Hand-over note after the visit to the robot brand

The customer sells kits for small two-legged walking robots and has them made under contract. They need a compact robot servo motor: one powered joint that is told an angle, goes there and holds it. They expect 10,000 a year. It is a premium product. Buyers pay for strength and precision in a small case, so cost matters, but after those.

**Work.** On 7.4 V it must stall at 0.70 N m (0.71 kg on a 100 mm link), hold 0.18 N m through 20-minute sessions and turn at 545°/s unloaded. In some poses the axis stands upright, and the stall load tilts the output as well. Travel is ±150°, with no more than 1° of free play. It must know its angle at switch-on, without moving. In a fall, a limb may be forced against the end of travel with 2 N m, without lasting harm.

**Supply and bus.** Two lithium cells (8.4 V full), 2 A fused, at most 10 W at 7.4 V. RS-485, reporting angle, current, voltage and temperature. The 300 mm four-wire lead ends in their 2 × 2 plug, 6.0 × 5.6 mm in section.

**Fit.** Their bracket exists. It takes a body 19.5 mm wide and 25.0 mm between jaws. The jaws are 1.5 mm thick and start 14.5 mm behind the output axis. At each jaw, three round-tipped ribs a side need notches 1.4 mm wide and at least 0.6 mm deep, 15.6, 17.6 and 19.6 mm behind the axis, in the outer 1.5 mm of height. The next link sweeps over the upper jaw. It has an 8 mm opening and four 2 mm screws on an 11.2 mm circle. The shaft must take 25-tooth, 5.9 mm horns, which owners already have.

**Limits.** 40 mm long, 33 mm high over everything on the output, output axis within 10 mm of the case end, 32 g.

**Use.** Indoors, 5 to 40 °C, humid summers, carpet dust. Their service bench must be able to change gears and electronics without soldering inside the case.

## Design

**Fitting 159 : 1 between two jaws**

The bracket settles the width and height, so the motor and gears must share 25 mm. The output turns at 545°/s, or 91 rpm. Small motors that give the power run near 14,500 rpm, so I need about 159 : 1. With 70% efficiency in the gears, 0.70 N m at the output asks 0.70 / (159.25 × 0.70) = 6.3 mN m from the motor. A coreless motor of 12 × 15 mm gives that at 1.3 A. An iron-cored one would cog, which disturbs the small corrections that keep a robot standing.

The motor stands upright, parallel to the output, so every gear can be a plain spur gear. Laid flat, it would need a crown or bevel stage. Its brush cap dips 0.6 mm below the main bottom face, into the lower gripping pad, and that frees height for the gears above.

Three gear stages would need 5.4 : 1 each. At the last one, a 12-tooth pinion of module 0.4 would drive 65 teeth, a 26 mm wheel in a 19.5 mm case. Four stages fit: 28/8, 35/9, 39/10 and 36/12, together 159.25 : 1. The first three have module 0.3, the finest hob to hand, and the last has 0.4.

The usual way to save room is to put two gears on one pin. Here the motor and output axes are 19.6 mm apart, while the first and last centre distances add up to only 5.4 + 9.6 = 15.0 mm. One pin cannot serve both, so three pins stand in a zigzag. The upper pad is long enough to roof all three, and its extra height holds their upper ends.

**Teeth that carry a stalled limb**

I work the stall load back through the train at about 91.5% a stage. The third gear carries 0.70 / 3 / 0.915 = 0.255 N m, which is 106 N at its pinion's 2.4 mm pitch radius. The meshes before it carry about 48, 15 and 5 N.

In the last mesh the flanks bear about 1,680 MPa at stall, and the third is similar. That calls for case-hardened 16MnCr5. The first mesh sees about 530 MPa, so its pinion and wheel can be brass, which needs no hardening.

Pinions of 8 to 12 teeth would be undercut, so each is shifted outward by 0.4 to 0.55 module and its wheel inward by as much. The centre distances stay standard.

A hob cannot cut a pinion hard against a larger wheel. Each compound gear is therefore two pieces. The pinion's teeth run its full length and are turned smaller at one end, and the wheel is broached to press on their flanks. It has room at tips and roots, so pressing hardly closes the bore. The gears run on fixed hardened pins held at both ends.

The output gear combines wheel, shaft, horn spline, sensor socket and stop lug. Cutting all that from bar takes many set-ups. At 10,000 a year, metal injection moulding pays. Tapping, hardening and grinding the journals follow.

**Holding the shaft upright**

Two ball bearings carry the output, with centres 9.15 mm apart. The tilting load puts 0.70 N m / 9.15 mm = 77 N on each. The tooth force adds up to 57 N, so the worst sees 134 N. The static ratings are 281 N for the lower (5 × 11 × 3) and 218 N for the upper (6 × 10 × 2.5). A lower bearing of 5 × 9 × 2.5, rated at 168 N, would carry that too, but a forced stop would put 232 N on it and might dent it. The upper bearing's 6 mm bore passes over the 5.9 mm spline.

The lead leaves the underside on the output axis, clear of the jaws. The price is that no second support can stand opposite the horn.

**Knowing the angle, and stopping**

An encoder on the motor would need a homing move at every switch-on. A potentiometer under the output gear reads the angle at once. Its 333° track covers the 312° between the stops. The track wears, so its life needs a test.

A lug under the output wheel meets a block in the case at ±156°, beyond the commanded range. The lower bearing leaves them the ring from 5.7 to 7.6 mm radius. Their common face is 1.9 × 1.8 mm, or 3.06 mm² after the lug's 0.1 mm corner rounds. At 2 N m and 6.65 mm radius the force is 301 N, so 98 MPa.

**A case moulded to hold gears**

The case is three mouldings in PA6-GF30, with side walls of 1.1 mm and 0.6° of draft. Aluminium would shed heat better, but it is twice as dense and would add about 8 g, which breaks the mass limit.

Moulded seats scatter more than ground pins do. Each pin seat is therefore 0.02 mm wide of its pin and grips by three flats that yield. The upper flats grip more lightly, so the top cover still comes off. Both bearing seats are 0.06 mm tight, to stay tight when the nylon is warm and moist. Stepped lips at both seams keep dust out.

The horn is of the same nylon: a cross 15.8 mm across, with its mounting face 2.1 mm above the pad. That leaves 0.6 mm over the jaw. The tips of the link's screws pass between the hub and the pad.

**Wiring, assembly and service**

One board lies at the lower seam, cut away round the motor. It is to carry the RS-485 transceiver, a four-transistor bridge, a current shunt, a voltage divider and a thermistor beside the motor. The potentiometer, the crimped lead and the motor's socket are soldered to it on the bench.

The pins go into the middle case first. The motor follows from below and is bonded, then the lower bearing and the output gear. The board is pushed up so that the sensor's shaft springs into the gear, and the motor is plugged in. The third, first and second gears go in from above with grease, and then the top cover with its bearing. A slit rubber bush goes sideways onto the wires. The bottom cover passes over the lead's plug, four long screws clamp the stack, and the horn, its screw and the label follow.

**Check against the brief**

- Stall, 0.70 N m: not shown. The sum only just reaches it, on an estimated 70% efficiency that must be measured; if it is lower, the motor must be stronger. The brass stage has no reserve, and must become steel if its teeth give. A full battery would raise stall by 14%, so the controller holds the current to 1.3 A by its shunt.
- Sustained, 0.18 N m: to be tested. A quarter of stall current heats the winding by 0.33² × 5.7 Ω = 0.6 W, inside a plastic case. A jammed limb makes that 9.6 W, which the 2 A fuse never cuts. The winding, about 0.8 g of copper, then warms by 9.6 / (0.8 × 0.39) = 31 °C a second. The controller must therefore allow stall current for 1 s, then 0.33 A, and cut the drive by its thermistor if the motor still gets hot. That rule isn't in the model yet. The 20-minute test must set that temperature.
- Speed: 14,500 / 159.25 rpm = 546°/s unloaded by calculation. That leaves nothing for drag in the greased gears: missed, by an amount to be tested. The winding must be that much faster, and the bridge must hold stall within 10 W.
- Travel and angle at switch-on: met. The stops at ±156° leave 6° beyond ±150°, and the sensor's 333° track covers both.
- Free play, 1°: missed at the worst. I estimate 0.8° at nominal sizes. Drilled and reamed bores at their largest would make that 1.2°, so the steel pinions' bores are honed to a quarter of that oversize: 0.8 + 0.4 / 4 = 0.9°. The scatter of the moulded centres comes on top: 0.02 mm too wide, they add 0.12° at the last mesh and 0.05° at the third, which makes 1.1°. The swelling of moist nylon has still to be added. Before release, the moulded centres must be held closer or the last mesh's backlash cut. Each servo gets a play test, and one above 1° isn't shipped.
- Forced stop, 2 N m: not shown. The lower bearing takes 301 × 7.25 / 9.15 = 238 N, within its 281 N. The block bears 98 MPa, and moist nylon of this grade breaks at about 110 MPa. That is little reserve, and heat takes more of it, so the block needs a larger face or a steel insert, neither of which is drawn. A servo kept warm and moist must then be forced against both stops.
- Power: 7.4 V × 1.3 A = 9.6 W, plus about 0.15 W for the electronics, is 9.8 W. A winding resistance 3% low would pass 10 W, but for the controller's limit of 1.3 A. The faster winding needs more current for the same torque, so this limit and the 0.33 A for holding must be set anew with it. Whether 0.70 N m is then left within 10 W: to be tested. With the present winding and no limit, a full battery would give 1.3 × 8.4 / 7.4 = 1.5 A at stall, inside the fuse.
- Bus and readings: to be tested. The board is drawn bare; parts are named for the bus and all four readings. For the voltage, resistors of 20 and 10 kΩ divide 8.4 V down to 2.8 V, within the controller's 3.3 V.
- Lead: four wires of 300 mm, drawn short, to the 2 × 2 plug, whose 5.6 × 6.0 mm section passes the bottom cover's 6.0 × 6.4 mm window: met.
- Size: 35.9 mm long with the label (limit 40), 29.7 mm over the horn screw (33), axis 9.0 mm from the end (10): met.
- Bracket, link and horn spline: met at nominal sizes, with 25.0 mm over the pads, a 7.6 mm hub in the link's 8 mm opening, four holes on 11.2 mm and 25 teeth on 5.9 mm. Draft leaves the pads 19.4 mm wide and the notches about 0.75 mm deep, where 0.6 mm is needed. The height's scatter over three mouldings must be worked out.
- Mass: to be weighed, with hardly any reserve. The pieces add up to about 29 g without the lead, after recesses in the three steel wheels that save 0.7 g. Four equal wires, 1.2 m at roughly 2.5 g/m, would add 3 g and reach the 32 g limit. The two bus wires are therefore thinner, at roughly 1.5 g/m: 0.6 × 2.5 + 0.6 × 1.5 = 2.4 g. That makes 31.4 g and leaves 0.6 g for the board's components, solder and grease, which aren't in the sum. I must add them up, and any excess has to come off the steel wheels.
- Service without soldering in the case: met for the board and for every gear but the motor's pinion. That one is pressed on the motor's shaft, and the motor is bonded into the middle case. All three, with the pins and the lower bearing, are stocked as one spare, which plugs into the board.
- Dust, heat and humidity: to be tested. The 0.2 mm gap round the horn's hub has no seal, and needs a felt ring if dust gets through. In warm, moist nylon the two fast meshes keep a contact ratio only just over 1, if the moulded centres hold ±0.02 mm.
- Cost: not costed.

You will not find the faster winding, the stronger stop block, the cut in free play or the controller's stall rule in the model that follows. They hold up the release.

design.py (build123d, millimetres) builds the pieces and their assembly, and ends with product, the parts list, where each made piece names the folder of its shop programs. Its other words: bodies: what moves as one, the first standing still; joins: how the copies of a body hold; joints: a tree, each at 0 in the pose drawn; couples: gears, screws, belts and cables; cables: drawn only; order: each copy with the way it comes from, and how far; show: about six seconds of the product at work; stands: false if it is held, hung or bolted down; mounted: what a wall, door or bench holds; part_of: the larger machine; yearly: how many are made in a year; spec: the ratings, loads, sizes and flows of such a product; drives: what moves each axis; tools: tool points with their payload; tolerances: datums, sizes and fits that matter, by piece. Part 1 of 2:

FILE: design.py
from math import acos, atan2, copysign, cos, degrees, dist, pi, radians, sin, tan
from typing import NamedTuple

from build123d import *


# Case. Heights count from the main bottom face, which is also the datum of the horn and the output gear;
# x runs from the middle toward the horn.
LIFT = 6  # the bottom face over the floor, on which the plug lies
LENGTH, WIDTH, CORNER = 35.8, 19.5, 2.3
LOW_SEAM, HIGH_SEAM, TOP = 4.9, 17.4, 22
EDGE, SEAM_EDGE = 0.25, 0.1
COVE, LEAD_IN = 0.3, 0.3  # inside radii and chamfers at the mouths of seats
DRAFT = 0.6
SLOPE = tan(radians(DRAFT))
WALL, SKIN = 1.1, 1.0  # side walls; roofs, floors and webs
LIP, LIP_HIGH, LIP_PLAY = 0.45, 0.8, 0.1  # stepped dust lip at both seams; it leaves the top cover's place to the shaft and the pins
OUTPUT = (8.9, 0)
MOTOR = (-10.7, 0)

# Pads, by which a robot's bracket grips the case
PAD = 1.5
PAD_FROM, TOP_PAD_TO, BOTTOM_PAD_TO = -13.6, 2.1, -5.0
PAD_CORNER, PAD_NOSE, PAD_EDGE = 0.8, 3.9, 0.15
TOP_BULGE, BOTTOM_BULGE = 3.7, 5.9  # radii about the motor's axis
NOTCH_X, NOTCH_PITCH, NOTCH_WIDE, NOTCH_ROUND = -8.7, 2.0, 1.4, 0.5
NOTCH_DEEP = 0.8

# Case screws
SCREW_INSET = 2.15
SCREW_X, SCREW_Y = LENGTH / 2 - SCREW_INSET, WIDTH / 2 - SCREW_INSET
SCREWS = [(i * SCREW_X, j * SCREW_Y) for i in (-1, 1) for j in (-1, 1)]
SCREW_HEAD, SCREW_HEAD_HIGH = 3.0, 0.8
SCREW_D, SCREW_LONG, SCREW_PITCH = 1.6, 20, 0.5
SCREW_CLEAR, SCREW_PILOT, POST = 1.8, 1.35, 2.2  # holes, and the corner post's radius
RECESS_D, RECESS_DEEP, RECESS_OPEN = 3.3, 1.0, 2.7


class Gear(NamedTuple):
    module: float
    teeth: int
    shift: float
    low: float  # heights of its two faces in the case
    high: float
    addendum: float = 1.0  # in modules; a pinion's blank is turned smaller, for broad tips
    thinning: float = 0.02  # this gear's share of the backlash
    cove: float = 0.0  # radius at the roots of moulded teeth; a hob leaves its own

    @property
    def face(self):
        return self.high - self.low

    @property
    def outside(self):
        return self.module * (self.teeth + 2 * self.addendum + 2 * self.shift)

    @property
    def root(self):
        return self.module * (self.teeth - 2.5 + 2 * self.shift)


class Cluster(NamedTuple):
    """A wheel pressed on the flanks of its pinion's turned-down teeth, free on a fixed pin."""

    wheel: Gear
    pinion: Gear
    stub: float  # diameter over the turned-down teeth
    pilot: float  # the wheel's hole before broaching
    bore: float
    pin: float
    pin_long: float
    boss: float  # radius round the pin's seats
    recess: float = 0.0  # depth of the ring turned out of the wheel's free face, to save mass

    @property
    def low(self):
        return min(self.wheel.low, self.pinion.low)

    @property
    def high(self):
        return max(self.wheel.high, self.pinion.high)


# Gear train: 28/8 x 35/9 x 39/10 x 36/12 = 159.25 : 1
# Each pinion's shift keeps it from undercut. Tip lands are 0.25 module on brass and over 0.4 on hardened steel; contact ratios 1.25 to 1.44.
# Stalled, the flanks bear 530 MPa in the brass first stage, and 1260, 1690 and 1680 in the case-hardened ones. The output's play is 0.8 degrees.
PRESSURE_ANGLE = 20
FINE, COARSE = 0.3, 0.4  # modules; the two fast stages would have 0.2 and 0.25, finer than any hob here
SHIFTS = (0.55, 0.5, 0.45, 0.4)
LAST_THINNING = 0.01  # the last mesh and the third bore make most of that play, so this bore is reamed, on the smallest pin that a reamer here suits
BACKLASH = 0.04  # of the second mesh, all cut from its wheel, which leaves the pinion's tips long and broad
HONED_OVER, THIRD_OVER = 0.009, 0.004  # what the pinions' bores, honed once hardened, may stand over their size; the pins are ground within 0.002
MOTOR_PINION = Gear(FINE, 8, SHIFTS[0], 17.4, 19.7, addendum=0.84)
FIRST = Cluster(Gear(FINE, 28, -SHIFTS[0], 18.6, 19.7), Gear(FINE, 9, SHIFTS[1], 19.7, 21.2, addendum=0.86, thinning=0),
                stub=3.0, pilot=2.2, bore=1.25, pin=1.2, pin_long=5.8, boss=1.6)
SECOND = Cluster(Gear(FINE, 35, -SHIFTS[1], 20.0, 21.0, thinning=BACKLASH), Gear(FINE, 10, SHIFTS[2], 16.55, 20.0, addendum=0.85),
                 stub=3.3, pilot=2.5, bore=1.25, pin=1.22, pin_long=7.8, boss=1.6, recess=0.4)
THIRD = Cluster(Gear(FINE, 39, -SHIFTS[2], 16.7, 18.3), Gear(COARSE, 12, SHIFTS[3], 13.8, 16.7, addendum=0.95, thinning=LAST_THINNING),
                stub=5.0, pilot=4.1, bore=2.02, pin=2, pin_long=11.8, boss=1.75, recess=0.8)
OUTPUT_WHEEL = Gear(COARSE, 36, -SHIFTS[3], 13.8, 16.2, thinning=LAST_THINNING, cove=0.2)
FIRST_ANGLE, THIRD_ANGLE = 47, 194  # the first pin about the motor, the third about the output
STUB_PRESS, STUB_ROOM = 0.04, 0.08  # tight across each stub tooth and free at its tip and root, so that the pinion's bore keeps its size
END_FLOAT, BREAK = 0.1, 0.1  # the float is at each end of a gear
PIN_TOP, PIN_NOSE = 22.7, 0.2  # each pin is pressed down to its seat's floor; its ends taper by the nose
PIN_PLAY, PIN_CRUSH = 0.02, 0.025  # both seats are that much wider; each grips by three flats that yield to the moulding's scatter
PIN_SNUG = 0.01  # the upper seats' flats grip more lightly, so that the cover still comes off
WHEEL_ROOM = 0.3  # round and over the second wheel
WHEEL_RIM = 0.8  # left under the teeth and round the stub by a wheel's recess
RIB_LOW = 18.6  # the brace of the third pin's boss


def polar(radius, angle, centre=(0, 0)):
    return (centre[0] + radius * cos(radians(angle)), centre[1] + radius * sin(radians(angle)))


def bearing_to(a, b):
    return degrees(atan2(b[1] - a[1], b[0] - a[0]))


def span(pinion, wheel):
    return pinion.module * (pinion.teeth + wheel.teeth) / 2


def meshed(pinion, at, wheel, wheel_at, wheel_turn):
    """The pinion's angle at which its teeth stand in the wheel's gaps."""
    way = bearing_to(at, wheel_at)
    return (way - (180 - (way + 180 - wheel_turn) * wheel.teeth) / pinion.teeth) % (360 / pinion.teeth)


FIRST_AT = polar(span(MOTOR_PINION, FIRST.wheel), FIRST_ANGLE, MOTOR)
THIRD_AT = polar(span(THIRD.pinion, OUTPUT_WHEEL), THIRD_ANGLE, OUTPUT)
SPAN_12, SPAN_23, SPAN_13 = span(FIRST.pinion, SECOND.wheel), span(SECOND.pinion, THIRD.wheel), dist(FIRST_AT, THIRD_AT)
SECOND_ANGLE = bearing_to(FIRST_AT, THIRD_AT) - degrees(acos((SPAN_12**2 + SPAN_13**2 - SPAN_23**2) / (2 * SPAN_12 * SPAN_13)))
SECOND_AT = polar(SPAN_12, SECOND_ANGLE, FIRST_AT)
TRAIN = [(FIRST, FIRST_AT), (SECOND, SECOND_AT), (THIRD, THIRD_AT)]
THIRD_TURN = meshed(THIRD.pinion, THIRD_AT, OUTPUT_WHEEL, OUTPUT, 0)
SECOND_TURN = meshed(SECOND.pinion, SECOND_AT, THIRD.wheel, THIRD_AT, THIRD_TURN)
FIRST_TURN = meshed(FIRST.pinion, FIRST_AT, SECOND.wheel, SECOND_AT, SECOND_TURN)
MOTOR_TURN = meshed(MOTOR_PINION, MOTOR, FIRST.wheel, FIRST_AT, FIRST_TURN)

# Output shaft and its bearings (bore, outside, width)
# Stalled, and tilted by 0.70 N m as well, the worse one carries 134 N. A forced stop puts 238 N on the lower.
LOWER_BEARING, LOWER_BEARING_Z = (5, 11, 3), 9.3  # 685, static rating 281 N
UPPER_BEARING, UPPER_BEARING_Z = (6, 10, 2.5), 18.7  # MR106, static rating 218 N
LOWER_SHOULDER, UPPER_SHOULDER, SEAT_WALL, SEAT_HOLE = 5.8, 6.6, 0.85, 9.0
# Seats of bearings, pins and the motor's nose, and the horn's spline, need 0.02: their cores are lapped to size at the mould's trial.
SEAT_PRESS = 0.06  # still tight when the nylon is warm and moist; the seats' floors and the shaft's shoulders hold the rings endwise
LOWER_JOURNAL, UPPER_JOURNAL = LOWER_BEARING[0] + 0.004, UPPER_BEARING[0] - 0.003  # k5, and h5 to slide in as the cover closes
SHAFT_TOP = 25.3
WEB_FROM, WEB_TO, WEB_DEEP = 4.0, 5.4, 1.5  # the wheel is cored out between these radii
SPLINE_TEETH, SPLINE_D, SPLINE_ROOT, SPLINE_LONG = 25, 5.9, 5.4, 3.6
SOCKET_DEEP, SOCKET_PRESS = 6.5, 0.04  # across the flat of the sensor's slit shaft, whose prongs spring against flat and back without play
THREAD_D, THREAD_PITCH, THREAD_DEEP = 2, 0.4, 6

# Hard stop: a lug under the output wheel's idle teeth meets a block at the third pin's boss, past each end of the controller's range
TRAVEL, OVERRUN, LUG_ANGLE = 150, 6, 15
STOP_FROM, STOP_TO, BLOCK_TO, LUG_HIGH, STOP_HIGH = 5.7, 7.6, 8.4, 2.0, 2.1  # the lug and block clear the lower bearing
STOP_ANGLE = 360 - 2 * (TRAVEL + OVERRUN) - LUG_ANGLE

# Horn: a cross of four broad arms, whose ends lie on one circle
HORN_D, ARM_WIDE, ARM_ROOT, ARM_CORNER, HORN_THICK, HORN_FACE = 15.8, 7.9, 0.4, 1.0, 1.2, 25.6
HUB_D, HUB_TOP, HUB_CROWN, HUB_EDGE = 7.6, 26.9, 0.3, 0.35
HUB_LOW, HUB_HOLE, HORN_BORE, SPLINE_PRESS = 21.7, 8.0, 2.2, 0.04
HORN_HOLES, HORN_HOLE, HORN_PCD = 4, 1.6, 11.2  # pilots for the next link's 2 mm screws, whose tips pass between hub and top pad
HORN_SCREW_HEAD, HORN_SCREW_HIGH = 4, 1.3
HORN_SCREW_LONG = 6

# Motor
MOTOR_D, MOTOR_FACE, CAN_LONG, CAN_WALL = 12, 14.4, 13.4, 0.7
CAP_D, CAP_LONG, NOSE_D, NOSE_LONG, MOTOR_SHAFT = 9, 1.6, 4, 1, 1
TAB_ANGLE, TAB_OUT, TAB_Z = 60, 4.9, 0.1
PEG_X, PEG_D, PEG_LONG, PEG_PLAY = -3.5, 1.2, 0.7, 0.15  # a peg under the deck clocks the can by a hole in its face
GLUE_GAP, NOSE_PLAY = 0.12, 0.04  # the nose centres the can; once it is home, epoxy is run in at the tube's mouth
MOTOR_ROOM, MOTOR_END_ROOM = 0.2, 0.15  # the bottom cover's wells stand so far round and under can and cap
MOTOR_PRESS = 0.05  # what the shaft's knurled end stands over its size

# Middle case
DECK, WELL, TUBE_LOW, TUBE_BACK = 16.1, 11.5, 8, -12.6
STEP_X = MOTOR[0] + MOTOR_D / 2 + SKIN

# Potentiometer: it stands on the board on three pins and two legs, and goes into its pocket with it
POT_D, POT_HIGH, POT_BACK = 10, 2.2, 6.3
POT_FACE = POT_BACK + POT_HIGH
POT_BLOCK, POT_FOOT_FROM, POT_BLOCK_OUT = 5.6, 5.6, 7
POT_PIN, POT_PIN_LONG, POT_PITCH, POT_LEG_OUT = 0.5, 1.4, 1.8, 4.5
POT_PIN_OUT = (POT_FOOT_FROM + POT_BLOCK_OUT) / 2
POT_PINS, POT_LEGS = [(POT_PIN_OUT, j * POT_PITCH) for j in (1, 0, -1)], [(0, j * POT_LEG_OUT) for j in (1, -1)]
POT_SHAFT, POT_FLAT, POT_SHAFT_TOP, POT_SLIT, POT_SLIT_DEEP = 3, 1, 13.5, 0.5, 4
POT_RIM, POT_PLAY = 6.5, 0.1  # the pocket's mouth, and its room round and over the body
CRUSH, CRUSH_RIB = 0.04, 0.4  # three ribs centre the body and two clock its terminal block, without play

# Board
BOARD_THICK, BOARD_GAP, BOARD_FROM = 1.0, 0.15, -8.4
BOARD_Z = LOW_SEAM - BOARD_THICK
LEDGES = [(x, j * (WIDTH / 2 - WALL)) for x in (-3.2, 11.2) for j in (-1, 1)]
LEDGE_WIDE, LEDGE_OUT, LEDGE_PLAY = 1.0, 0.9, 0.1
WIRE_PITCH, WIRE_HOLE, POT_HOLE = 1.5, 0.7, 0.7
WIRE_HOLES = [(OUTPUT[0] + i * WIRE_PITCH / 2, j * WIRE_PITCH / 2) for i, j in ((1, -1), (1, 1), (-1, 1), (-1, -1))]
POT_HOLES = [(OUTPUT[0] + x, y) for x, y in POT_PINS + POT_LEGS]

# Motor connector under the board: Molex Pico-EZmate, 2 ways at 1.2, mated square to the board; its wires leave toward the motor
JACK_X, JACK_LONG, JACK_WIDE, JACK_HIGH, JACK_WALL, JACK_FLOOR = -0.6, 4.5, 4.2, 1.4, 0.45, 0.3
JACK_PITCH, JACK_WIRE_Z, JACK_MATED, JACK_GRIP = 1.2, 1.0, 1.55, 0.02

# Cable
WIRE_D, BUS_WIRE_D = 1.15, 0.9
MOTOR_LEAD = 0.7
PLUG_LONG, PLUG_WIDE, PLUG_HIGH, PLUG_RIB, PLUG_PITCH = 7.5, 6, 5, 0.6, 2
PLUG_X = 52  # the 300 mm lead is drawn short
EXIT_PLAY, EXIT_CORNER = 0.4, 0.5  # the plug passes through the cover's window
EXIT_LONG, EXIT_WIDE = PLUG_HIGH + PLUG_RIB + EXIT_PLAY, PLUG_WIDE + EXIT_PLAY
BUSH_LEDGE, BUSH_HOLE, BUSH_SLIT, COLLAR_TOP = 0.7, 1.15, 0.5, 2.8  # the bush opens at its slit to go on the finished lead
BUSH_SQUEEZE, BUSH_PRELOAD = 0.5, 0.2  # the collar shuts the slit on the wires, and the bush's end holds the board up against the ledges
BUSH_LONG = BOARD_Z - SKIN + BUSH_PRELOAD

# Rating label on the motor's end of the case, left blank
LABEL_HIGH, LABEL_THICK = 11.9, 0.1
LABEL_WIDE, LABEL_CORNER = 14, 0.8

STANDING, HANGING = (Align.CENTER, Align.CENTER, Align.MIN), (Align.CENTER, Align.CENTER, Align.MAX)


def level(z):
    return Plane.XY.offset(z)


def room(grown=0.0):
    """The plan inside the walls, with a post in each corner."""
    with BuildSketch() as plan:
        Rectangle(LENGTH - 2 * (WALL - grown), WIDTH - 2 * (WALL - grown))
        with GridLocations(LENGTH, WIDTH, 2, 2):
            RectangleRounded(2 * (SCREW_INSET + POST - grown), 2 * (SCREW_INSET + POST - grown), POST - grown, mode=Mode.SUBTRACT)
        at_walls = [v for v in plan.vertices() if abs(v.X) > SCREW_X + BREAK or abs(v.Y) > SCREW_Y + BREAK]
        fillet(at_walls, 2 * COVE + grown)
    return plan.sketch


def drafted(plan, root, end, radius=0.0):
    """A prism on the plan that narrows by the draft from height root to height end, where its edge may be rounded."""
    with BuildPart() as prism:
        extrude(level(root) * plan, end - root, dir=(0, 0, 1))
        draft(prism.faces().sort_by(Axis.Z)[1:-1], level(root), DRAFT if end > root else -DRAFT)
        if radius:
            fillet(prism.edges().group_by(Axis.Z)[-1 if end > root else 0], radius)
    return prism.part


def boss(at, radius, root, end):
    """A pin's boss from height root to height end, with a cove round its foot."""
    way, long = (1 if end > root else -1), abs(end - root)
    cove = min(COVE, long / 2)
    with BuildPart() as part:
        with BuildSketch(Plane.XZ):
            with BuildLine():
                foot = RadiusArc((radius + cove, root), (radius, root + way * cove), way * cove)
                Polyline(foot @ 1, (radius - SLOPE * (long - cove), end), (0, end), (0, root), foot @ 0)
            make_face()
        revolve(axis=Axis.Z)
    return Location(at) * part.part


def pin_seat(gear, crush):
    """The plan of a gear pin's seat, whose three flats stand into the pin by the crush."""
    with BuildSketch() as plan:
        Circle((gear.pin + PIN_PLAY) / 2)
        RegularPolygon(gear.pin / 2 - crush, 3, major_radius=False, mode=Mode.INTERSECT)
    return plan.sketch


def stop_sector(angle, middle, out):
    """The plan of the stop's lug or block, whose flanks are radial and meet flat."""
    with BuildSketch() as plan:
        Circle(out)
        Circle(STOP_FROM, mode=Mode.SUBTRACT)
        Polygon((0, 0), *[polar(2 * out, middle + j * angle / 2) for j in (-1, 1)], align=None, mode=Mode.INTERSECT)
    return plan.sketch


def exit_plan(grown=0.0):
    """The cable's window; grown, the bush and its collar."""
    with BuildSketch() as plan:
        RectangleRounded(EXIT_LONG + 2 * grown, EXIT_WIDE + 2 * grown, EXIT_CORNER + grown)
    return plan.sketch


def cover_shell(seam, face, pad_to, pad_nose, bulge):
    """A cover from its seam up to its face, with the notched pad on it."""
    with BuildPart() as shell:
        with BuildSketch(level(seam)):
            RectangleRounded(LENGTH, WIDTH, CORNER)
        extrude(amount=face - seam, taper=DRAFT)
        fillet(shell.edges().group_by(Axis.Z)[-1], EDGE)
        with BuildSketch(level(seam)) as pad:
            with Locations(((PAD_FROM + pad_to) / 2, 0)):
                Rectangle(pad_to - PAD_FROM, WIDTH)
            fillet(pad.vertices().group_by(Axis.X)[0], PAD_CORNER)
            fillet(pad.vertices().group_by(Axis.X)[-1], pad_nose)
            with Locations(MOTOR):
                Circle(bulge)
            with Locations((pad_to, 0)):
                Rectangle(LENGTH, WIDTH, align=(Align.MIN, Align.CENTER), mode=Mode.SUBTRACT)
        extrude(amount=face + PAD - seam, taper=DRAFT)
        fillet(shell.edges().group_by(Axis.Z)[-1], PAD_EDGE)
        with BuildSketch(level(face)):
            with Locations((NOTCH_X, 0)), GridLocations(NOTCH_PITCH, WIDTH, 3, 2):
                RectangleRounded(NOTCH_WIDE, 2 * NOTCH_DEEP, NOTCH_ROUND)
        extrude(amount=PAD, mode=Mode.SUBTRACT)
        # Room, rebate for the lip and hollow of the pad
        add(drafted(room(), seam, face - SKIN, COVE), mode=Mode.SUBTRACT)
        with BuildSketch(level(seam)):
            add(room(LIP + LIP_PLAY))
        extrude(amount=LIP_HIGH + BREAK, mode=Mode.SUBTRACT)
        with BuildSketch(mode=Mode.PRIVATE) as hollow:
            with Locations(((PAD_FROM + pad_to) / 2, 0)):
                RectangleRounded(pad_to - PAD_FROM - 2 * SKIN, WIDTH - 2 * (NOTCH_DEEP + SKIN), max(pad_nose - SKIN, 2 * COVE))
        add(drafted(hollow.sketch, face - SKIN, face + PAD - SKIN, COVE), mode=Mode.SUBTRACT)
    return shell.part


def make_top_cover():
    roof, pad_roof = TOP - SKIN, TOP + PAD - SKIN
    with BuildPart() as cover:
        add(cover_shell(HIGH_SEAM, TOP, TOP_PAD_TO, PAD_NOSE, TOP_BULGE))
        # Recesses for the screw heads, open at the corners
        with BuildSketch(level(TOP - RECESS_DEEP)):
            with Locations(SCREWS):
                Circle(RECESS_D / 2)
            with GridLocations(LENGTH, WIDTH, 2, 2):
                Rectangle(2 * RECESS_OPEN, 2 * RECESS_OPEN)
        extrude(amount=RECESS_DEEP, mode=Mode.SUBTRACT)
        # Room for the second wheel
        with Locations((*SECOND_AT, SECOND.wheel.low)):
            Cylinder(SECOND.wheel.outside / 2 + WHEEL_ROOM, SECOND.wheel.face + WHEEL_ROOM, align=STANDING, mode=Mode.SUBTRACT)
        # Bearing seat, tied to the third pin's boss by a rib
        _, outside, wide = UPPER_BEARING
        with BuildSketch(level(roof)):
            with Locations(OUTPUT):
                Circle(outside / 2 + SEAT_WALL)
        extrude(amount=UPPER_BEARING_Z - roof, taper=DRAFT)
        with BuildSketch(level(TOP - BREAK)):
            with Locations(OUTPUT):
                Rectangle(dist(OUTPUT, THIRD_AT), SKIN, rotation=THIRD_ANGLE, align=(Align.MIN, Align.CENTER))
        extrude(amount=UPPER_BEARING_Z + SKIN - TOP, taper=DRAFT)
        with Locations((*OUTPUT, UPPER_BEARING_Z)), Locations(Plane.YX):
            CounterSinkHole((outside - SEAT_PRESS) / 2, outside / 2 + 0.2, wide, 60)
        with Locations((*OUTPUT, TOP)):
            Hole(HUB_HOLE / 2, TOP - UPPER_BEARING_Z)
        # Brace from the third pin's boss to the side wall, in line with the tooth forces
        with BuildSketch(level(pad_roof)):
            with Locations(THIRD_AT):
                Rectangle(SKIN, WIDTH / 2 - WALL + BREAK + THIRD_AT[1], align=(Align.CENTER, Align.MAX))
        extrude(amount=RIB_LOW - pad_roof, taper=DRAFT)
        # Upper seats of the gear pins
        for gear, at in TRAIN:
            end = gear.high + END_FLOAT
            add(boss(at, gear.boss, pad_roof, end))
            with BuildSketch(level(end)):
                with Locations(at):
                    add(pin_seat(gear, PIN_SNUG))
            extrude(amount=PIN_TOP + BREAK - end, mode=Mode.SUBTRACT)
            with Locations((*at, end)):
                Cone(gear.pin / 2 + LEAD_IN, gear.pin / 2 - BREAK, LEAD_IN + BREAK, align=STANDING, mode=Mode.SUBTRACT)
        with Locations([(*at, HIGH_SEAM) for at in SCREWS]):
            Cone(SCREW_CLEAR / 2 + SLOPE * (TOP - HIGH_SEAM), SCREW_CLEAR / 2, TOP - HIGH_SEAM, align=STANDING, mode=Mode.SUBTRACT)
    return cover.part


def make_middle_case():
    ceiling, seat = WELL - SKIN, (MOTOR_D + GLUE_GAP) / 2
    with BuildPart() as case:
        with BuildSketch(mode=Mode.PRIVATE) as outline:
            RectangleRounded(LENGTH, WIDTH, CORNER)
        add(drafted(outline.sketch, HIGH_SEAM, LOW_SEAM))
        chamfer(case.edges().group_by(Axis.Z)[0] + case.edges().group_by(Axis.Z)[-1], SEAM_EDGE)
        # Lips, gear well and lower room
        with BuildSketch(level(LOW_SEAM - LIP_HIGH)):
            add(room(LIP))
        extrude(amount=HIGH_SEAM - LOW_SEAM + 2 * LIP_HIGH)
        chamfer(case.edges().group_by(Axis.Z)[0] + case.edges().group_by(Axis.Z)[-1], LEAD_IN / 2)
        add(drafted(room(), HIGH_SEAM + LIP_HIGH, WELL, COVE), mode=Mode.SUBTRACT)
        add(drafted(room(), LOW_SEAM - LIP_HIGH, ceiling, COVE), mode=Mode.SUBTRACT)
        # Deck over the motor and its tube, cored out on both sides
        with BuildSketch(mode=Mode.PRIVATE) as deck:
            add(room(LIP))
            split(bisect_by=Plane.YZ.offset(STEP_X), keep=Keep.BOTTOM)
        add(drafted(deck.sketch, WELL, DECK))
        with BuildSketch(mode=Mode.PRIVATE) as tube:
            with Locations((TUBE_BACK, 0)):
                Rectangle(LENGTH, WIDTH, align=(Align.MAX, Align.CENTER))
            with Locations(MOTOR):
                Circle(MOTOR_D / 2 + SKIN)
            add(room(LIP), mode=Mode.INTERSECT)
        with BuildPart():
            add(drafted(tube.sketch, ceiling, TUBE_LOW))
            with Locations((*MOTOR, TUBE_LOW)):
                Cone(seat + LEAD_IN, seat, 2 * LEAD_IN, align=STANDING, mode=Mode.SUBTRACT)
        with BuildSketch(mode=Mode.PRIVATE) as cores:
            with Locations((STEP_X - SKIN, 0)):
                Rectangle(STEP_X - SKIN - TUBE_BACK - 2 * BREAK, WIDTH - 2 * (WALL + BREAK), align=(Align.MAX, Align.CENTER))
            with Locations(MOTOR):
                Circle(MOTOR_D / 2 + SKIN + BREAK, mode=Mode.SUBTRACT)
        add([drafted(core, ceiling - 2 * COVE, DECK - SKIN) for core in cores.sketch.faces()], mode=Mode.SUBTRACT)
        with Locations((*MOTOR, MOTOR_FACE)):
            deep = MOTOR_FACE - LOW_SEAM + LIP_HIGH
            Cone(seat + SLOPE * deep, seat, deep, align=HANGING, mode=Mode.SUBTRACT)
        with Locations((*MOTOR, MOTOR_FACE)), Locations(Plane.YX):
            CounterSinkHole((NOSE_D + NOSE_PLAY) / 2, NOSE_D / 2 + 0.25, DECK - MOTOR_FACE, 90)
        with Locations((MOTOR[0] + PEG_X, MOTOR[1], MOTOR_FACE)):
            peg = Cylinder(PEG_D / 2, PEG_LONG, align=HANGING, mode=Mode.PRIVATE)
        add(peg.chamfer(LEAD_IN, None, peg.edges().group_by(Axis.Z)[0]))
        # The block that the stop lug meets, with a cove under each flank
        with BuildSketch(level(WELL)):
            with Locations(OUTPUT):
                add(stop_sector(STOP_ANGLE, THIRD_ANGLE, BLOCK_TO))
        extrude(amount=STOP_HIGH)
        fillet(case.edges(Select.LAST).filter_by(GeomType.LINE).filter_by_position(Axis.Z, WELL, WELL), COVE)
        # Potentiometer's pocket, with two cheeks for its terminal block
        with Locations((*OUTPUT, ceiling)):
            r = LOWER_BEARING[1] / 2 + SEAT_WALL  # the lower bearing's seat reaches down into this wall
            Cone(r - SLOPE * (ceiling - POT_RIM), r, ceiling - POT_RIM, align=HANGING)
        with BuildSketch(level(ceiling)):
            with Locations(OUTPUT), GridLocations(0, POT_BLOCK + 2 * POT_PLAY + SKIN, 1, 2):
                Rectangle(LENGTH / 2 - LIP - BREAK - OUTPUT[0], SKIN, align=(Align.MIN, Align.CENTER))
        extrude(amount=POT_RIM - ceiling, taper=DRAFT)
        with BuildSketch(mode=Mode.PRIVATE) as pocket:
            with Locations(OUTPUT):
                add(pot_plan(POT_PLAY))
        with BuildPart(mode=Mode.SUBTRACT):
            add(drafted(pocket.sketch, POT_RIM, POT_FACE + POT_PLAY))
            with BuildSketch(level(POT_RIM)):
                with Locations(OUTPUT):
                    add(pot_plan(POT_PLAY + LEAD_IN))
            extrude(amount=2 * LEAD_IN, taper=30)
        reach = CRUSH_RIB - CRUSH
        ribs = [polar(POT_D / 2 + reach, angle, OUTPUT) for angle in (60, 180, 300)] + [(OUTPUT[0] + POT_PIN_OUT, j * (POT_BLOCK / 2 + reach)) for j in (1, -1)]
        with Locations([(*at, POT_RIM + 3 * LEAD_IN) for at in ribs]):
            Cylinder(CRUSH_RIB, POT_FACE + POT_PLAY - POT_RIM - 3 * LEAD_IN, align=STANDING)
            Cone(CRUSH_RIB / 2, CRUSH_RIB, LEAD_IN, align=HANGING)
        # Lower bearing seat
        with Locations((*OUTPUT, WELL)):
            CounterSinkHole((LOWER_BEARING[1] - SEAT_PRESS) / 2, LOWER_BEARING[1] / 2 + 0.15, WELL - LOWER_BEARING_Z, 60)
            Hole(SEAT_HOLE / 2, WELL - POT_FACE)
        # Lower seats of the gear pins
        add(boss(THIRD_AT, THIRD.boss, ceiling, PIN_TOP - THIRD.pin_long - SKIN))
        for (gear, at), foot in zip(TRAIN, (DECK, DECK, WELL)):
            end = gear.low - END_FLOAT
            add(boss(at, gear.boss, foot, end))
            with BuildSketch(level(end)):
                with Locations(at):
                    add(pin_seat(gear, PIN_CRUSH))
            extrude(amount=PIN_TOP - gear.pin_long - end, mode=Mode.SUBTRACT)
            with Locations((*at, end)):
                Cone(gear.pin / 2 - BREAK, gear.pin / 2 + LEAD_IN, LEAD_IN + BREAK, align=HANGING, mode=Mode.SUBTRACT)
        # Ledges for the board
        with BuildSketch(level(ceiling)):
            with Locations(LEDGES):
                Rectangle(LEDGE_WIDE, 2 * LEDGE_OUT)
        extrude(amount=LOW_SEAM - ceiling, taper=DRAFT)
        # Screw holes, cored from both ends
        with Locations([(*at, WELL) for at in SCREWS]):
            Cone(SCREW_CLEAR / 2, SCREW_CLEAR / 2 + SLOPE * (HIGH_SEAM - WELL), HIGH_SEAM - WELL, align=STANDING, mode=Mode.SUBTRACT)
            Cone(SCREW_CLEAR / 2 + SLOPE * (WELL - LOW_SEAM), SCREW_CLEAR / 2, WELL - LOW_SEAM, align=HANGING, mode=Mode.SUBTRACT)
    return case.part


def make_bottom_cover():
    """Drawn with its pad upward, like the top cover."""
    with BuildPart() as cover:
        add(cover_shell(-LOW_SEAM, 0, BOTTOM_PAD_TO, PAD_CORNER, BOTTOM_BULGE))
        # Wells for the motor's can and brush cap, ledges under the board and the collar of the cable bush
        for d, long in ((MOTOR_D, CAN_LONG), (CAP_D, CAN_LONG + CAP_LONG)):
            deep = LOW_SEAM - MOTOR_FACE + long + MOTOR_END_ROOM
            with Locations((*MOTOR, -LOW_SEAM)):
                Cone(d / 2 + MOTOR_ROOM + SLOPE * deep, d / 2 + MOTOR_ROOM, deep, align=STANDING, mode=Mode.SUBTRACT)
        with BuildSketch(level(-SKIN)):
            with Locations(LEDGES):
                Rectangle(LEDGE_WIDE, 2 * LEDGE_OUT)
        extrude(amount=SKIN + LEDGE_PLAY - BOARD_Z, taper=DRAFT)
        with BuildSketch(level(-SKIN)):
            with Locations(OUTPUT):
                add(exit_plan(BUSH_LEDGE + SKIN))
        extrude(amount=SKIN - COLLAR_TOP, taper=DRAFT)
        # The bush's seat and the window under it, each with a flared mouth
        for mouth, grown, deep in ((-COLLAR_TOP, BUSH_LEDGE, COLLAR_TOP - SKIN), (0, 0, -SKIN)):
            for flare, amount, taper in ((0, deep, 0), (LEAD_IN, copysign(2 * LEAD_IN, deep), 30)):
                with BuildSketch(level(mouth)):
                    with Locations(OUTPUT):
                        add(exit_plan(grown + flare))
                extrude(amount=amount, taper=taper, mode=Mode.SUBTRACT)
        # Pilot holes for the case screws
        with Locations([(*at, -LOW_SEAM) for at in SCREWS]), Locations(Plane.YX):
            CounterSinkHole(SCREW_PILOT / 2, SCREW_CLEAR / 2, LOW_SEAM, 90)
    return cover.part


def spline(press=0.0):
    """The serration of the output shaft and the horn."""
    step, land = 360 / SPLINE_TEETH, 0.12
    corners = ((SPLINE_ROOT, land - 0.5), (SPLINE_D, -land), (SPLINE_D, land), (SPLINE_ROOT, 0.5 - land))
    with BuildSketch() as section:
        Polygon(*[polar((d - press) / 2, (k + part) * step) for k in range(SPLINE_TEETH) for d, part in corners], align=None)
    return section.sketch


def make_horn():
    under, r = HORN_FACE - HORN_THICK, HUB_D / 2
    with BuildPart() as horn:
        with BuildSketch(Plane.XZ) as hub:
            Polygon((0, HUB_LOW), (r - SLOPE * (under - HUB_LOW), HUB_LOW), (r, under), (r, HUB_TOP - HUB_CROWN),
                    (HORN_SCREW_HEAD / 2 + BREAK, HUB_TOP), (0, HUB_TOP), align=None)
            fillet(hub.vertices().group_by(Axis.X)[-1].sort_by(Axis.Y)[-1], HUB_EDGE)
        revolve(axis=Axis.Z)
        with BuildSketch(level(under)) as cross:
            Rectangle(2 * HORN_D, ARM_WIDE)
            Rectangle(ARM_WIDE, 2 * HORN_D)
            fillet(cross.vertices().sort_by_distance((0, 0))[:4], ARM_ROOT)
            Circle(HORN_D / 2, mode=Mode.INTERSECT)
            fillet([v for v in cross.vertices() if min(abs(v.X), abs(v.Y)) > ARM_CORNER and max(abs(v.X), abs(v.Y)) > HORN_PCD / 2], ARM_CORNER)
            with PolarLocations(HORN_PCD / 2, HORN_HOLES):
                Circle(HORN_HOLE / 2, mode=Mode.SUBTRACT)
        extrude(amount=HORN_THICK)
        fillet([edge for edge in horn.edges().filter_by_position(Axis.Z, under, under) if edge.is_closed and edge.radius > HORN_HOLE], COVE)
        # Spline socket with its lead-in, and the screw's hole
        with BuildSketch(level(HUB_LOW)):
            add(spline(SPLINE_PRESS))
        extrude(amount=SHAFT_TOP - HUB_LOW, mode=Mode.SUBTRACT)
        with Locations((0, 0, HUB_LOW)), Locations(Plane.YX):
            CounterSinkHole(HORN_BORE / 2, SPLINE_D / 2 + 0.25, HUB_TOP - HUB_LOW, 90)
    return horn.part


def half_tooth(gear, radius):
    """Half the angle of an involute tooth at that radius."""
    alpha, pitch = radians(PRESSURE_ANGLE), gear.module * gear.teeth / 2
    here = acos(min(pitch * cos(alpha) / radius, 1))
    thick = gear.module * (pi / 2 + 2 * gear.shift * tan(alpha)) - gear.thinning
    return degrees(thick / (2 * pitch) + tan(alpha) - alpha - tan(here) + here)


def toothed(gear):
    """A spur gear's outline, with a tooth on +x."""
    root, tip, step = gear.root / 2, gear.outside / 2, 360 / gear.teeth
    foot = max(root, gear.module * gear.teeth / 2 * cos(radians(PRESSURE_ANGLE)))
    rise, fall = ([polar(r, side * half_tooth(gear, r)) for r in (foot, (foot + tip) / 2, tip)] for side in (-1, 1))
    gap = [polar(root, a) for a in (half_tooth(gear, root), step / 2, step - half_tooth(gear, root))]
    with BuildLine() as tooth:
        ThreePointArc(*rise)
        ThreePointArc(rise[-1], (tip, 0), fall[-1])
        ThreePointArc(*fall)
        ThreePointArc(*gap)
        if foot > root:
            Line(fall[0], gap[0])
            Line(gap[-1], polar(foot, step - half_tooth(gear, foot)))
    with BuildSketch() as section:
        make_face([edge.rotate(Axis.Z, k * step) for k in range(gear.teeth) for edge in tooth.edges()])
        if gear.cove:
            fillet(section.vertices().sort_by_distance((0, 0))[:2 * gear.teeth], gear.cove)
    return section.sketch


def stub_spline(gear):
    """Corners of the hole in a wheel that takes its pinion's turned-down teeth."""
    teeth, low, high = gear.pinion.teeth, gear.pinion.root / 2 + STUB_ROOM, gear.stub / 2 + STUB_ROOM
    flank = [(r, half_tooth(gear.pinion, r) - degrees(STUB_PRESS / 2 / r)) for r in (low, (low + high) / 2, high)]
    return [polar(r, k * 360 / teeth + side * half) for k in range(teeth) for side in (-1, 1) for r, half in flank[::-side]]


def turned(profile):
    """Half a section, from (radius, height) corners, to revolve about z."""
    with BuildSketch(Plane.XZ) as half:
        Polygon(*profile, align=None)
    return half.sketch


def pinion_profile(gear):
    face, long, tip, stub = gear.pinion.face, gear.high - gear.low, gear.pinion.outside / 2, gear.stub / 2
    return [(stub - LEAD_IN, long), (stub, long - LEAD_IN), (stub, face), (tip, face), (tip, 0)]


def pinion(gear):
    r, long = gear.bore / 2, gear.high - gear.low
    with BuildPart() as part:
        revolve(turned([(r + LEAD_IN, 0), (r, LEAD_IN), (r, long - LEAD_IN), (r + LEAD_IN, long), *pinion_profile(gear)]), Axis.Z)
        extrude(toothed(gear.pinion), long, dir=(0, 0, 1), mode=Mode.INTERSECT)
    return part.part


def wheel(gear):
    """The countersunk face goes on the pinion first."""
    with BuildPart() as part:
        with BuildSketch():
            add(toothed(gear.wheel))
            Polygon(*stub_spline(gear), align=None, mode=Mode.SUBTRACT)
        extrude(amount=gear.wheel.face)
        with Locations((0, 0, gear.wheel.face)):
            CounterSinkHole(gear.pilot / 2, gear.pilot / 2 + LEAD_IN, gear.wheel.face, 90)
        if gear.recess:
            with BuildSketch():
                Circle(gear.wheel.root / 2 - WHEEL_RIM)
                Circle(gear.stub / 2 + WHEEL_RIM, mode=Mode.SUBTRACT)
            extrude(amount=gear.recess, mode=Mode.SUBTRACT)
    return part.part


def make_motor_pinion():
    with BuildPart() as part:
        extrude(toothed(MOTOR_PINION), MOTOR_PINION.face, dir=(0, 0, 1))
        with Locations((0, 0, MOTOR_PINION.face)):
            CounterSinkHole(MOTOR_SHAFT / 2, MOTOR_SHAFT / 2 + LEAD_IN, MOTOR_PINION.face, 90)
    return part.part


def make_first_pinion():
    return pinion(FIRST)


def make_second_pinion():
    return pinion(SECOND)


def make_third_pinion():
    return pinion(THIRD)


def make_first_wheel():
    return wheel(FIRST)


def make_second_wheel():
    return wheel(SECOND)


def make_third_wheel():
    return wheel(THIRD)


def flatted(press=0.0):
    """The section of the potentiometer's shaft, or of its socket."""
    with BuildSketch() as section:
        Circle(POT_SHAFT / 2)
        with Locations((POT_FLAT - press, 0)):
            Rectangle(POT_SHAFT, POT_SHAFT, align=(Align.MIN, Align.CENTER), mode=Mode.SUBTRACT)
    return section.sketch


def pot_plan(grown=0.0):
    """The potentiometer's body with its terminal block, or their pocket."""
    with BuildSketch() as plan:
        Circle(POT_D / 2 + grown)
        Rectangle(POT_BLOCK_OUT + grown, POT_BLOCK + 2 * grown, align=(Align.MIN, Align.CENTER))
    return plan.sketch


def make_output_gear(stock=0.0, tapped=True):
    """Wheel, shaft, spline and stop lug in one; stock is what the journals and the gated end keep for grinding."""
    lower, upper, top = LOWER_JOURNAL / 2 + stock, UPPER_JOURNAL / 2 + stock, SHAFT_TOP + stock
    low_step, high_step, spline_low = LOWER_BEARING_Z + LOWER_BEARING[2], UPPER_BEARING_Z - END_FLOAT, SHAFT_TOP - SPLINE_LONG
    with BuildPart() as gear:
        revolve(turned([
            (0, LOWER_BEARING_Z), (lower - LEAD_IN, LOWER_BEARING_Z), (lower, LOWER_BEARING_Z + LEAD_IN), (lower, low_step),
            (LOWER_SHOULDER / 2, low_step), (LOWER_SHOULDER / 2, OUTPUT_WHEEL.low), (UPPER_SHOULDER / 2, OUTPUT_WHEEL.low),
            (UPPER_SHOULDER / 2, high_step), (upper, high_step), (upper, spline_low - 0.3), (SPLINE_D / 2 + 0.01, spline_low),
            (SPLINE_D / 2 + 0.01, SHAFT_TOP - 0.3), (SPLINE_ROOT / 2 - 0.05, SHAFT_TOP), *([(SPLINE_ROOT / 2 - 0.05, top)] if stock else []), (0, top)]), Axis.Z)
        with BuildSketch(level(spline_low)):
            Circle(SPLINE_D)
            add(spline(), mode=Mode.SUBTRACT)
        extrude(amount=SPLINE_LONG, mode=Mode.SUBTRACT)
        with BuildSketch(level(OUTPUT_WHEEL.low)):
            add(toothed(OUTPUT_WHEEL))
        extrude(amount=OUTPUT_WHEEL.face)
        roots = gear.edges().filter_by(GeomType.CIRCLE).filter_by_position(Axis.Z, OUTPUT_WHEEL.low, OUTPUT_WHEEL.high)
        fillet([edge for edge in roots if edge.is_closed], 0.5)
        with BuildSketch(Plane.XZ):
            with Locations(((WEB_FROM + WEB_TO) / 2, OUTPUT_WHEEL.high)):
                RectangleRounded(WEB_TO - WEB_FROM, 2 * WEB_DEEP, 0.5)
        revolve(axis=Axis.Z, mode=Mode.SUBTRACT)
        with BuildSketch(level(OUTPUT_WHEEL.low)) as lug:
            add(stop_sector(LUG_ANGLE, THIRD_ANGLE - 180, STOP_TO))
            fillet(lug.vertices(), BREAK)
        extrude(amount=-LUG_HIGH)
        with BuildSketch(level(LOWER_BEARING_Z)):
            add(flatted(SOCKET_PRESS))
        extrude(amount=SOCKET_DEEP, mode=Mode.SUBTRACT)
        with Locations((0, 0, LOWER_BEARING_Z)), Locations(Plane.YX):
            CounterSinkHole((THREAD_D - THREAD_PITCH) / 2, POT_SHAFT / 2 + LEAD_IN, top - LOWER_BEARING_Z, 90)
        if tapped:
            with Locations((0, 0, SHAFT_TOP)):
                Hole(THREAD_D / 2, THREAD_DEEP)
    return gear.part


def board_plan():
    with BuildSketch() as plan:
        add(room(-BOARD_GAP))
        split(bisect_by=Plane.YZ.offset(BOARD_FROM))
        with Locations(MOTOR):
            Circle(MOTOR_D / 2 + BOARD_GAP, mode=Mode.SUBTRACT)
    return plan.sketch


def make_board():
    with BuildPart() as board:
        with BuildSketch():
            add(board_plan())
            with Locations(WIRE_HOLES):
                Circle(WIRE_HOLE / 2, mode=Mode.SUBTRACT)
            with Locations(POT_HOLES):
                Circle(POT_HOLE / 2, mode=Mode.SUBTRACT)
        extrude(amount=BOARD_THICK)
    return board.part


def make_cable_bush():
    with BuildPart() as bush:
        with BuildSketch():
            add(exit_plan(BUSH_LEDGE + BUSH_SQUEEZE / 2))
        extrude(amount=BUSH_LONG)
        chamfer(bush.edges().group_by(Axis.Z)[0], LEAD_IN)
        with BuildSketch():
            for x, hole in ((-WIRE_PITCH / 2, BUSH_HOLE), (WIRE_PITCH / 2, BUS_WIRE_D)):
                with Locations((x, 0)), GridLocations(0, WIRE_PITCH, 1, 2):
                    Circle(hole / 2)
            # The bus wires' smaller holes open to the slit as well
            with Locations((WIRE_PITCH / 2, 0)):
                Rectangle(BUSH_SLIT, WIRE_PITCH)
            with Locations((WIRE_PITCH, 0)):
                SlotOverall(2 * EXIT_LONG, BUSH_SLIT, align=(Align.MAX, Align.CENTER))
        extrude(amount=BUSH_LONG, mode=Mode.SUBTRACT)
    return bush.part


def make_label():
    with BuildPart() as label:
        with BuildSketch():
            RectangleRounded(LABEL_HIGH, LABEL_WIDE, LABEL_CORNER)
        extrude(amount=LABEL_THICK)
    return label.part


# Bought parts


def make_motor_stator():
    """Steel can and the magnet inside the winding, with the mounting face at z = 0."""
    r, bore = MOTOR_D / 2, MOTOR_SHAFT / 2 + 0.01
    with BuildPart() as stator:
        revolve(turned([
            (bore, NOSE_LONG), (NOSE_D / 2, NOSE_LONG), (NOSE_D / 2, 0), (r - 0.3, 0), (r, -0.3), (r, -CAN_LONG), (r - CAN_WALL, -CAN_LONG),
            (r - CAN_WALL, -0.8), (r - 1.6, -0.8), (r - 1.6, 2.4 - CAN_LONG), (bore, 2.4 - CAN_LONG)]), Axis.Z)
        with Locations((PEG_X, 0)):
            Cylinder((PEG_D + PEG_PLAY) / 2, PEG_LONG + PEG_PLAY, align=HANGING, mode=Mode.SUBTRACT)
    return stator.part


def make_motor_cap():
    """The resin brush cap with its two solder tabs."""
    r, back, front = MOTOR_D / 2 - CAN_WALL, -CAN_LONG - CAP_LONG, 0.6 - CAN_LONG
    with BuildPart() as cap:
        revolve(turned([(0, back), (0, back + 0.6), (2, back + 0.6), (2, front), (r, front), (r, -CAN_LONG), (CAP_D / 2, -CAN_LONG), (CAP_D / 2, back)]), Axis.Z)
        with BuildSketch(level(TAB_Z - MOTOR_FACE)):
            with PolarLocations(TAB_OUT, 2, -TAB_ANGLE, 4 * TAB_ANGLE):
                Rectangle(1, 1, align=(Align.MAX, Align.CENTER))
        extrude(amount=0.15, both=True)
    return cap.part


def make_motor_rotor():
    """Shaft, commutator, disc and the self-supporting copper cup."""
    r, shaft, tip, disc = MOTOR_D / 2, MOTOR_SHAFT / 2, MOTOR_PINION.high - MOTOR_FACE, 1 - CAN_LONG
    knurl = (MOTOR_SHAFT + MOTOR_PRESS) / 2
    with BuildPart() as rotor:
        revolve(turned([
            (0, tip), (shaft - BREAK, tip), (knurl, tip - BREAK), (knurl, tip - MOTOR_PINION.face), (shaft, tip - MOTOR_PINION.face),
            (shaft, disc + 1.35), (1.2, disc + 1.35), (1.2, disc + 1), (r - 1.4, disc + 1),
            (r - 1.4, -1.2), (r - 0.9, -1.2), (r - 0.9, disc), (0.8, disc), (0.8, disc - 1.85), (0, disc - 1.85)]), Axis.Z)
    return rotor.part


def make_potentiometer():
    """With its face at z = 0; the terminal block and the legs' shoulders stand on the board."""
    board = LOW_SEAM - POT_FACE
    with BuildPart() as body:
        extrude(pot_plan(), POT_HIGH, dir=(0, 0, -1))
        with BuildSketch(level(-POT_HIGH)):
            with Locations((POT_PIN_OUT, 0)):
                Rectangle(POT_BLOCK_OUT - POT_FOOT_FROM, POT_BLOCK)
            with Locations(POT_LEGS):
                Rectangle(1.2, POT_PIN)
        extrude(amount=board + POT_HIGH)
        with Locations([(*at, board) for at in POT_PINS + POT_LEGS]):
            Cylinder(POT_PIN / 2, POT_PIN_LONG, align=HANGING)
        Cylinder(POT_SHAFT / 2 + 0.02, POT_HIGH - 0.3, align=HANGING, mode=Mode.SUBTRACT)
        with Locations((0, 0, -POT_HIGH / 2)):
            Cylinder(POT_D / 2 - 0.8, 0.9, mode=Mode.SUBTRACT)
    return body.part


def make_potentiometer_shaft():
    # Free, the two prongs stand 0.15 further apart at their tips; they are drawn straight
    with BuildPart() as shaft:
        with BuildSketch(level(0.35 - POT_HIGH)):
            Circle(POT_SHAFT / 2)
        extrude(amount=POT_HIGH)
        with Locations((0, 0, -POT_HIGH / 2)):
            Cylinder(POT_D / 2 - 1, 0.8)
        extrude(flatted(), POT_SHAFT_TOP - POT_FACE, dir=(0, 0, 1))
        chamfer(shaft.edges().group_by(Axis.Z)[-1], 0.3)
        with Locations(((POT_FLAT - POT_SHAFT / 2) / 2, 0, POT_SHAFT_TOP - POT_FACE)):
            Box(POT_SLIT, POT_SHAFT, POT_SLIT_DEEP, align=HANGING, mode=Mode.SUBTRACT)
    return shaft.part


def inner_ring(bore, outside, wide):
    with BuildPart() as ring:
        with BuildSketch():
            Circle(bore / 2 + (outside - bore) / 8)
            Circle(bore / 2, mode=Mode.SUBTRACT)
        extrude(amount=wide)
    return ring.part


def outer_ring(bore, outside, wide):
    """The outer ring, with the balls and their cage as a band inside it."""
    r, land, band = outside / 2, (outside - bore) / 8, bore / 2 + (outside - bore) / 8 + 0.02
    with BuildPart() as ring:
        revolve(turned([
            (r - land, 0), (r - BREAK, 0), (r, BREAK), (r, wide - BREAK), (r - BREAK, wide), (r - land, wide),
            (r - land, wide - 0.3), (band, wide - 0.3), (band, 0.3), (r - land, 0.3)]), Axis.Z)
    return ring.part


def pin(gear):
    r, low = gear.pin / 2, -gear.pin_long
    with BuildPart() as part:
        revolve(turned([(0, 0), (r - PIN_NOSE, 0), (r, -LEAD_IN), (r, low + LEAD_IN), (r - PIN_NOSE, low), (0, low)]), Axis.Z)
    return part.part


def screw(d, long, head, high, dome, edge):
    """A pan-head screw with a cross recess."""
    with BuildPart() as part:
        with BuildSketch(Plane.XZ) as half:
            with BuildLine():
                Polyline((0, high), (0, 0), (head / 2, 0), (head / 2, high - dome))
                TangentArc((0, high), (head / 2, high - dome), tangent=(1, 0))
            make_face()
            fillet(half.vertices().group_by(Axis.X)[-1].sort_by(Axis.Y)[-1], edge)
        revolve(axis=Axis.Z)
        Cylinder(d / 2, long, align=HANGING)
        chamfer(part.edges().group_by(Axis.Z)[0], d / 8)
        for plane in (Plane.XZ, Plane.YZ):
            with BuildSketch(plane):
                Polygon((-0.55 * d, high), (-0.2 * d, high - 0.55 * d), (0.2 * d, high - 0.55 * d), (0.55 * d, high), align=None)
            extrude(amount=d / 8, both=True, mode=Mode.SUBTRACT)
    return part.part


def make_case_screw():
    return screw(SCREW_D, SCREW_LONG, SCREW_HEAD, SCREW_HEAD_HIGH, 0.15, 0.6)


def make_horn_screw():
    return screw(THREAD_D, HORN_SCREW_LONG, HORN_SCREW_HEAD, HORN_SCREW_HIGH, 0.45, 0.4)


def jack_plan(grown=0.0):
    """The motor plug's outline, which only fits one way round; its wires leave toward x = 0."""
    with BuildSketch() as plan:
        with Locations((JACK_LONG / 2, 0)):
            Rectangle(JACK_LONG - 2 * (JACK_WALL - grown), JACK_WIDE - 2 * (JACK_WALL - grown))
        chamfer(plan.vertices().group_by(Axis.X)[-1], JACK_WALL)
    return plan.sketch


def make_motor_socket():
    with BuildPart() as socket:
        Box(JACK_LONG, JACK_WIDE, JACK_HIGH, align=(Align.MIN, Align.CENTER, Align.MIN))
        with BuildSketch(level(JACK_FLOOR)):
            add(jack_plan())
            Rectangle(JACK_LONG, 2 * JACK_PITCH)
        extrude(amount=JACK_HIGH, mode=Mode.SUBTRACT)
    return socket.part


def make_motor_plug():
    with BuildPart() as plug:
        extrude(level(JACK_FLOOR) * jack_plan(JACK_GRIP), JACK_MATED - JACK_FLOOR, dir=(0, 0, 1))
        chamfer(plug.edges().group_by(Axis.Z)[0], LEAD_IN)
    return plug.part

def make_plug():
    """A 2 x 2 crimp socket housing with its polarising rib; the wires enter at x = 0."""
    with BuildPart() as plug:
        Box(PLUG_LONG, PLUG_WIDE, PLUG_HIGH, align=(Align.MIN, Align.CENTER, Align.CENTER))
        chamfer(plug.edges().group_by(Axis.X)[-1], 0.3)
        with Locations((PLUG_LONG / 2, 0, PLUG_HIGH / 2)):
            Box(PLUG_LONG - 1.5, 1.2, 2 * PLUG_RIB)
        for x, wide, deep in ((0, 1.4, 1), (PLUG_LONG, 0.8, -4)):
            with BuildSketch(Plane.YZ.offset(x)):
                with GridLocations(PLUG_PITCH, PLUG_PITCH, 2, 2):
                    Rectangle(wide, wide)
            extrude(amount=deep, mode=Mode.SUBTRACT)
    return plug.part


def place(at=(0, 0), z=0.0, turn=0.0, flip=False):
    return Location((*at, LIFT + z), (0, 0, turn)) * Location((0, 0, 0), (180 * flip, 0, 0))


def point(at, z):
    return [*at, LIFT + z]


# The bundle's centre line outside the case: x, z, its slope, the wires' twist and their distance from it
BUNDLE = [
    (9.35, -0.65, -62, 135, 1.06), (11.2, -2.3, -31, 138, 0.85), (14.2, -3.65, -22, 145, 0.82), (17.3, -4.45, 0, 185, 0.82),
    (20.3, -3.95, 10, 228, 0.95), (22.4, -3.65, 12, 270, 1.05), (24.5, -3.15, 12, 335, 0.95), (27.9, -2.55, 5, 450, 0.85),
    (31.4, -2.45, 0, 540, 0.85), (34.9, -2.7, -6, 630, 0.85), (38.4, -3.2, -7, 720, 0.85), (41.9, -3.45, -2, 810, 0.85),
    (45.4, -3.5, 0, 900, 0.85), (48.4, -3.5, 0, 940, 1.1),
]


def wire(k):
    """One of the four twisted wires, from its hole in the board to the plug."""
    hole, quarter = WIRE_HOLES[k], -90 * k
    way = [Vector(*point(hole, z)) for z in (BOARD_Z, 1.5)]
    for x, z, slope, twist, out in BUNDLE:
        y, up = polar(out, twist + quarter)
        way.append(Vector(x - up * sin(radians(slope)), y, LIFT + z + up * cos(radians(slope))))
    y, up = polar(PLUG_PITCH / 2**0.5, 945 + quarter)
    way.append(Vector(PLUG_X + 1, y, PLUG_HIGH / 2 + up))
    headings = [Vector(0, 0, -1)] * 2 + [(b - a).normalized() + (c - b).normalized() for a, b, c in zip(way[1:], way[2:], way[3:])] + [Vector(1, 0, 0)]
    return [["case", list(p), list(h.normalized())] for p, h in zip(way, headings)]


# A motor lead's way out of the pad's hollow and round the can: x, y, z and its heading
LEAD_WAY = [((-6.8, 5.9, 1.0), (0.85, 0.4, 0.7)), ((-3.8, 5.1, 2.5), (0.6, -0.65, 0.1)), ((-2.6, 2.2, 2.8), (0.45, -0.95, 0.05))]


def motor_lead(side):
    """From its tab on the brush cap to the motor plug."""
    tab = ((*polar(TAB_OUT, TAB_ANGLE, MOTOR), TAB_Z), (*polar(1, TAB_ANGLE), 0))
    plug = ((JACK_X + JACK_WALL, JACK_PITCH / 2, BOARD_Z - JACK_WIRE_Z), (1, 0, 0))
    return [["case", point((x, side * y), z), [u, side * v, w]] for (x, y, z), (u, v, w) in (tab, *LEAD_WAY, plug)]


if __name__ == "__main__":
    case_screw = make_case_screw()
    label_x = (HIGH_SEAM - LOW_SEAM) / 2 * SLOPE - LENGTH / 2
    assembly = Compound(children=[
        place() * make_middle_case(),  # Middle case-1
        place() * make_top_cover(),  # Top cover-1
        place(flip=True) * make_bottom_cover(),  # Bottom cover-1
        *[place(at, TOP - RECESS_DEEP) * case_screw for at in SCREWS],  # Case screw
        place((label_x, 0), (LOW_SEAM + HIGH_SEAM) / 2) * Location((0, 0, 0), (0, -90 - DRAFT, 0)) * make_label(),  # Label-1
        place(MOTOR, MOTOR_FACE) * make_motor_stator(),  # Motor stator-1
        place(MOTOR, MOTOR_FACE) * make_motor_cap(),  # Motor cap-1
        place(MOTOR, MOTOR_FACE) * make_motor_rotor(),  # Motor rotor-1
        place(MOTOR, MOTOR_PINION.high, MOTOR_TURN, flip=True) * make_motor_pinion(),  # Motor pinion-1
        place(FIRST_AT, PIN_TOP) * pin(FIRST),  # First pin-1
        place(FIRST_AT, FIRST.wheel.low, FIRST_TURN) * make_first_wheel(),  # First wheel-1
        place(FIRST_AT, FIRST.high, FIRST_TURN, flip=True) * make_first_pinion(),  # First pinion-1
        place(SECOND_AT, PIN_TOP) * pin(SECOND),  # Second pin-1
        place(SECOND_AT, SECOND.wheel.high, SECOND_TURN, flip=True) * make_second_wheel(),  # Second wheel-1
        place(SECOND_AT, SECOND.low, SECOND_TURN) * make_second_pinion(),  # Second pinion-1
        place(THIRD_AT, PIN_TOP) * pin(THIRD),  # Third pin-1
        place(THIRD_AT, THIRD.wheel.high, THIRD_TURN, flip=True) * make_third_wheel(),  # Third wheel-1
        place(THIRD_AT, THIRD.low, THIRD_TURN) * make_third_pinion(),  # Third pinion-1
        place(OUTPUT) * make_output_gear(),  # Output gear-1
        place(OUTPUT, LOWER_BEARING_Z) * inner_ring(*LOWER_BEARING),  # Lower bearing inner ring-1
        place(OUTPUT, LOWER_BEARING_Z) * outer_ring(*LOWER_BEARING),  # Lower bearing outer ring-1
        place(OUTPUT, UPPER_BEARING_Z) * inner_ring(*UPPER_BEARING),  # Upper bearing inner ring-1
        place(OUTPUT, UPPER_BEARING_Z) * outer_ring(*UPPER_BEARING),  # Upper bearing outer ring-1
        place(OUTPUT) * make_horn(),  # Horn-1
        place(OUTPUT, HUB_TOP) * make_horn_screw(),  # Horn screw-1
        place(OUTPUT, POT_FACE) * make_potentiometer(),  # Potentiometer-1
        place(OUTPUT, POT_FACE) * make_potentiometer_shaft(),  # Potentiometer shaft-1
        place(z=BOARD_Z) * make_board(),  # Board-1
        place((JACK_X, 0), BOARD_Z, flip=True) * make_motor_socket(),  # Motor socket-1
        place((JACK_X, 0), BOARD_Z, flip=True) * make_motor_plug(),  # Motor plug-1
        place(OUTPUT, SKIN) * make_cable_bush(),  # Cable bush-1
        Location((PLUG_X, 0, PLUG_HIGH / 2)) * make_plug(),  # Plug-1
    ])

UP, DOWN = [0, 0, 1], [0, 0, -1]
MOTOR_NAME = "coreless DC motor 12 x 15, 7.4 V, 14500 rpm, 6.3 mN m and 1.3 A stalled, knurled shaft"
POT_NAME = "board-mounted servo potentiometer 5 kohm, 333 degree track, 3 mm flatted and slit resin shaft"
LOWER_NAME, UPPER_NAME = "ball bearing 685 5x11x3", "ball bearing MR106 6x10x2.5"


def thread(d, pitch, long):
    return [{"male": True, "d": d, "pitch": pitch, "from": [0, 0, 0], "to": [0, 0, -long]}]


def dowel(gear):
    return {"bought": f"hardened and ground pin {gear.pin} x {gear.pin_long}, tapered ends", "material": "bearing steel 100Cr6", "finish": "steel"}


def hinge(name, at):
    return {"name": name, "type": "hinge", "on": "case", "moves": name, "at": point(at, DECK), "axis": UP}


def mesh(follows, drive, small, large, between):
    return {"follows": follows, "drive": drive, "ratio": -large.teeth / small.teeth, "between": between}


product = {
    "name": "Robot servo",
    "yearly": 10000,
    "pieces": {
        "Middle case": {"folder": "middle_case", "material": "PA6-GF30", "finish": "#26262a plastic"},
        "Top cover": {"folder": "top_cover", "material": "PA6-GF30", "finish": "#2d2d2f plastic"},
        "Bottom cover": {"folder": "bottom_cover", "material": "PA6-GF30", "finish": "#2d2d2f plastic"},
        "Horn": {"folder": "horn", "material": "PA6-GF30", "finish": "#242424 plastic"},
        "Motor pinion": {"folder": "motor_pinion", "material": "brass C360", "finish": "brass"},
        "First wheel": {"folder": "first_wheel", "material": "brass C360", "finish": "brass"},
        "First pinion": {"folder": "first_pinion", "material": "case-hardening steel 16MnCr5", "finish": "steel"},
        "Second wheel": {"folder": "second_wheel", "material": "case-hardening steel 16MnCr5", "finish": "steel"},
        "Second pinion": {"folder": "second_pinion", "material": "case-hardening steel 16MnCr5", "finish": "steel"},
        "Third wheel": {"folder": "third_wheel", "material": "case-hardening steel 16MnCr5", "finish": "steel"},
        "Third pinion": {"folder": "third_pinion", "material": "case-hardening steel 16MnCr5", "finish": "steel"},
        "Output gear": {"folder": "output_gear", "material": "case-hardening steel 16MnCr5", "finish": "steel"},
        "Board": {"folder": "board", "material": "FR4", "finish": "green plastic"},
        "Cable bush": {"folder": "cable_bush", "material": "rubber NBR", "finish": "black rubber"},
        "Label": {"folder": "label", "material": "PET", "finish": "#d8d8da plastic"},
        "Motor stator": {"bought": MOTOR_NAME, "material": "steel", "finish": "nickel", "grams": 6.7},
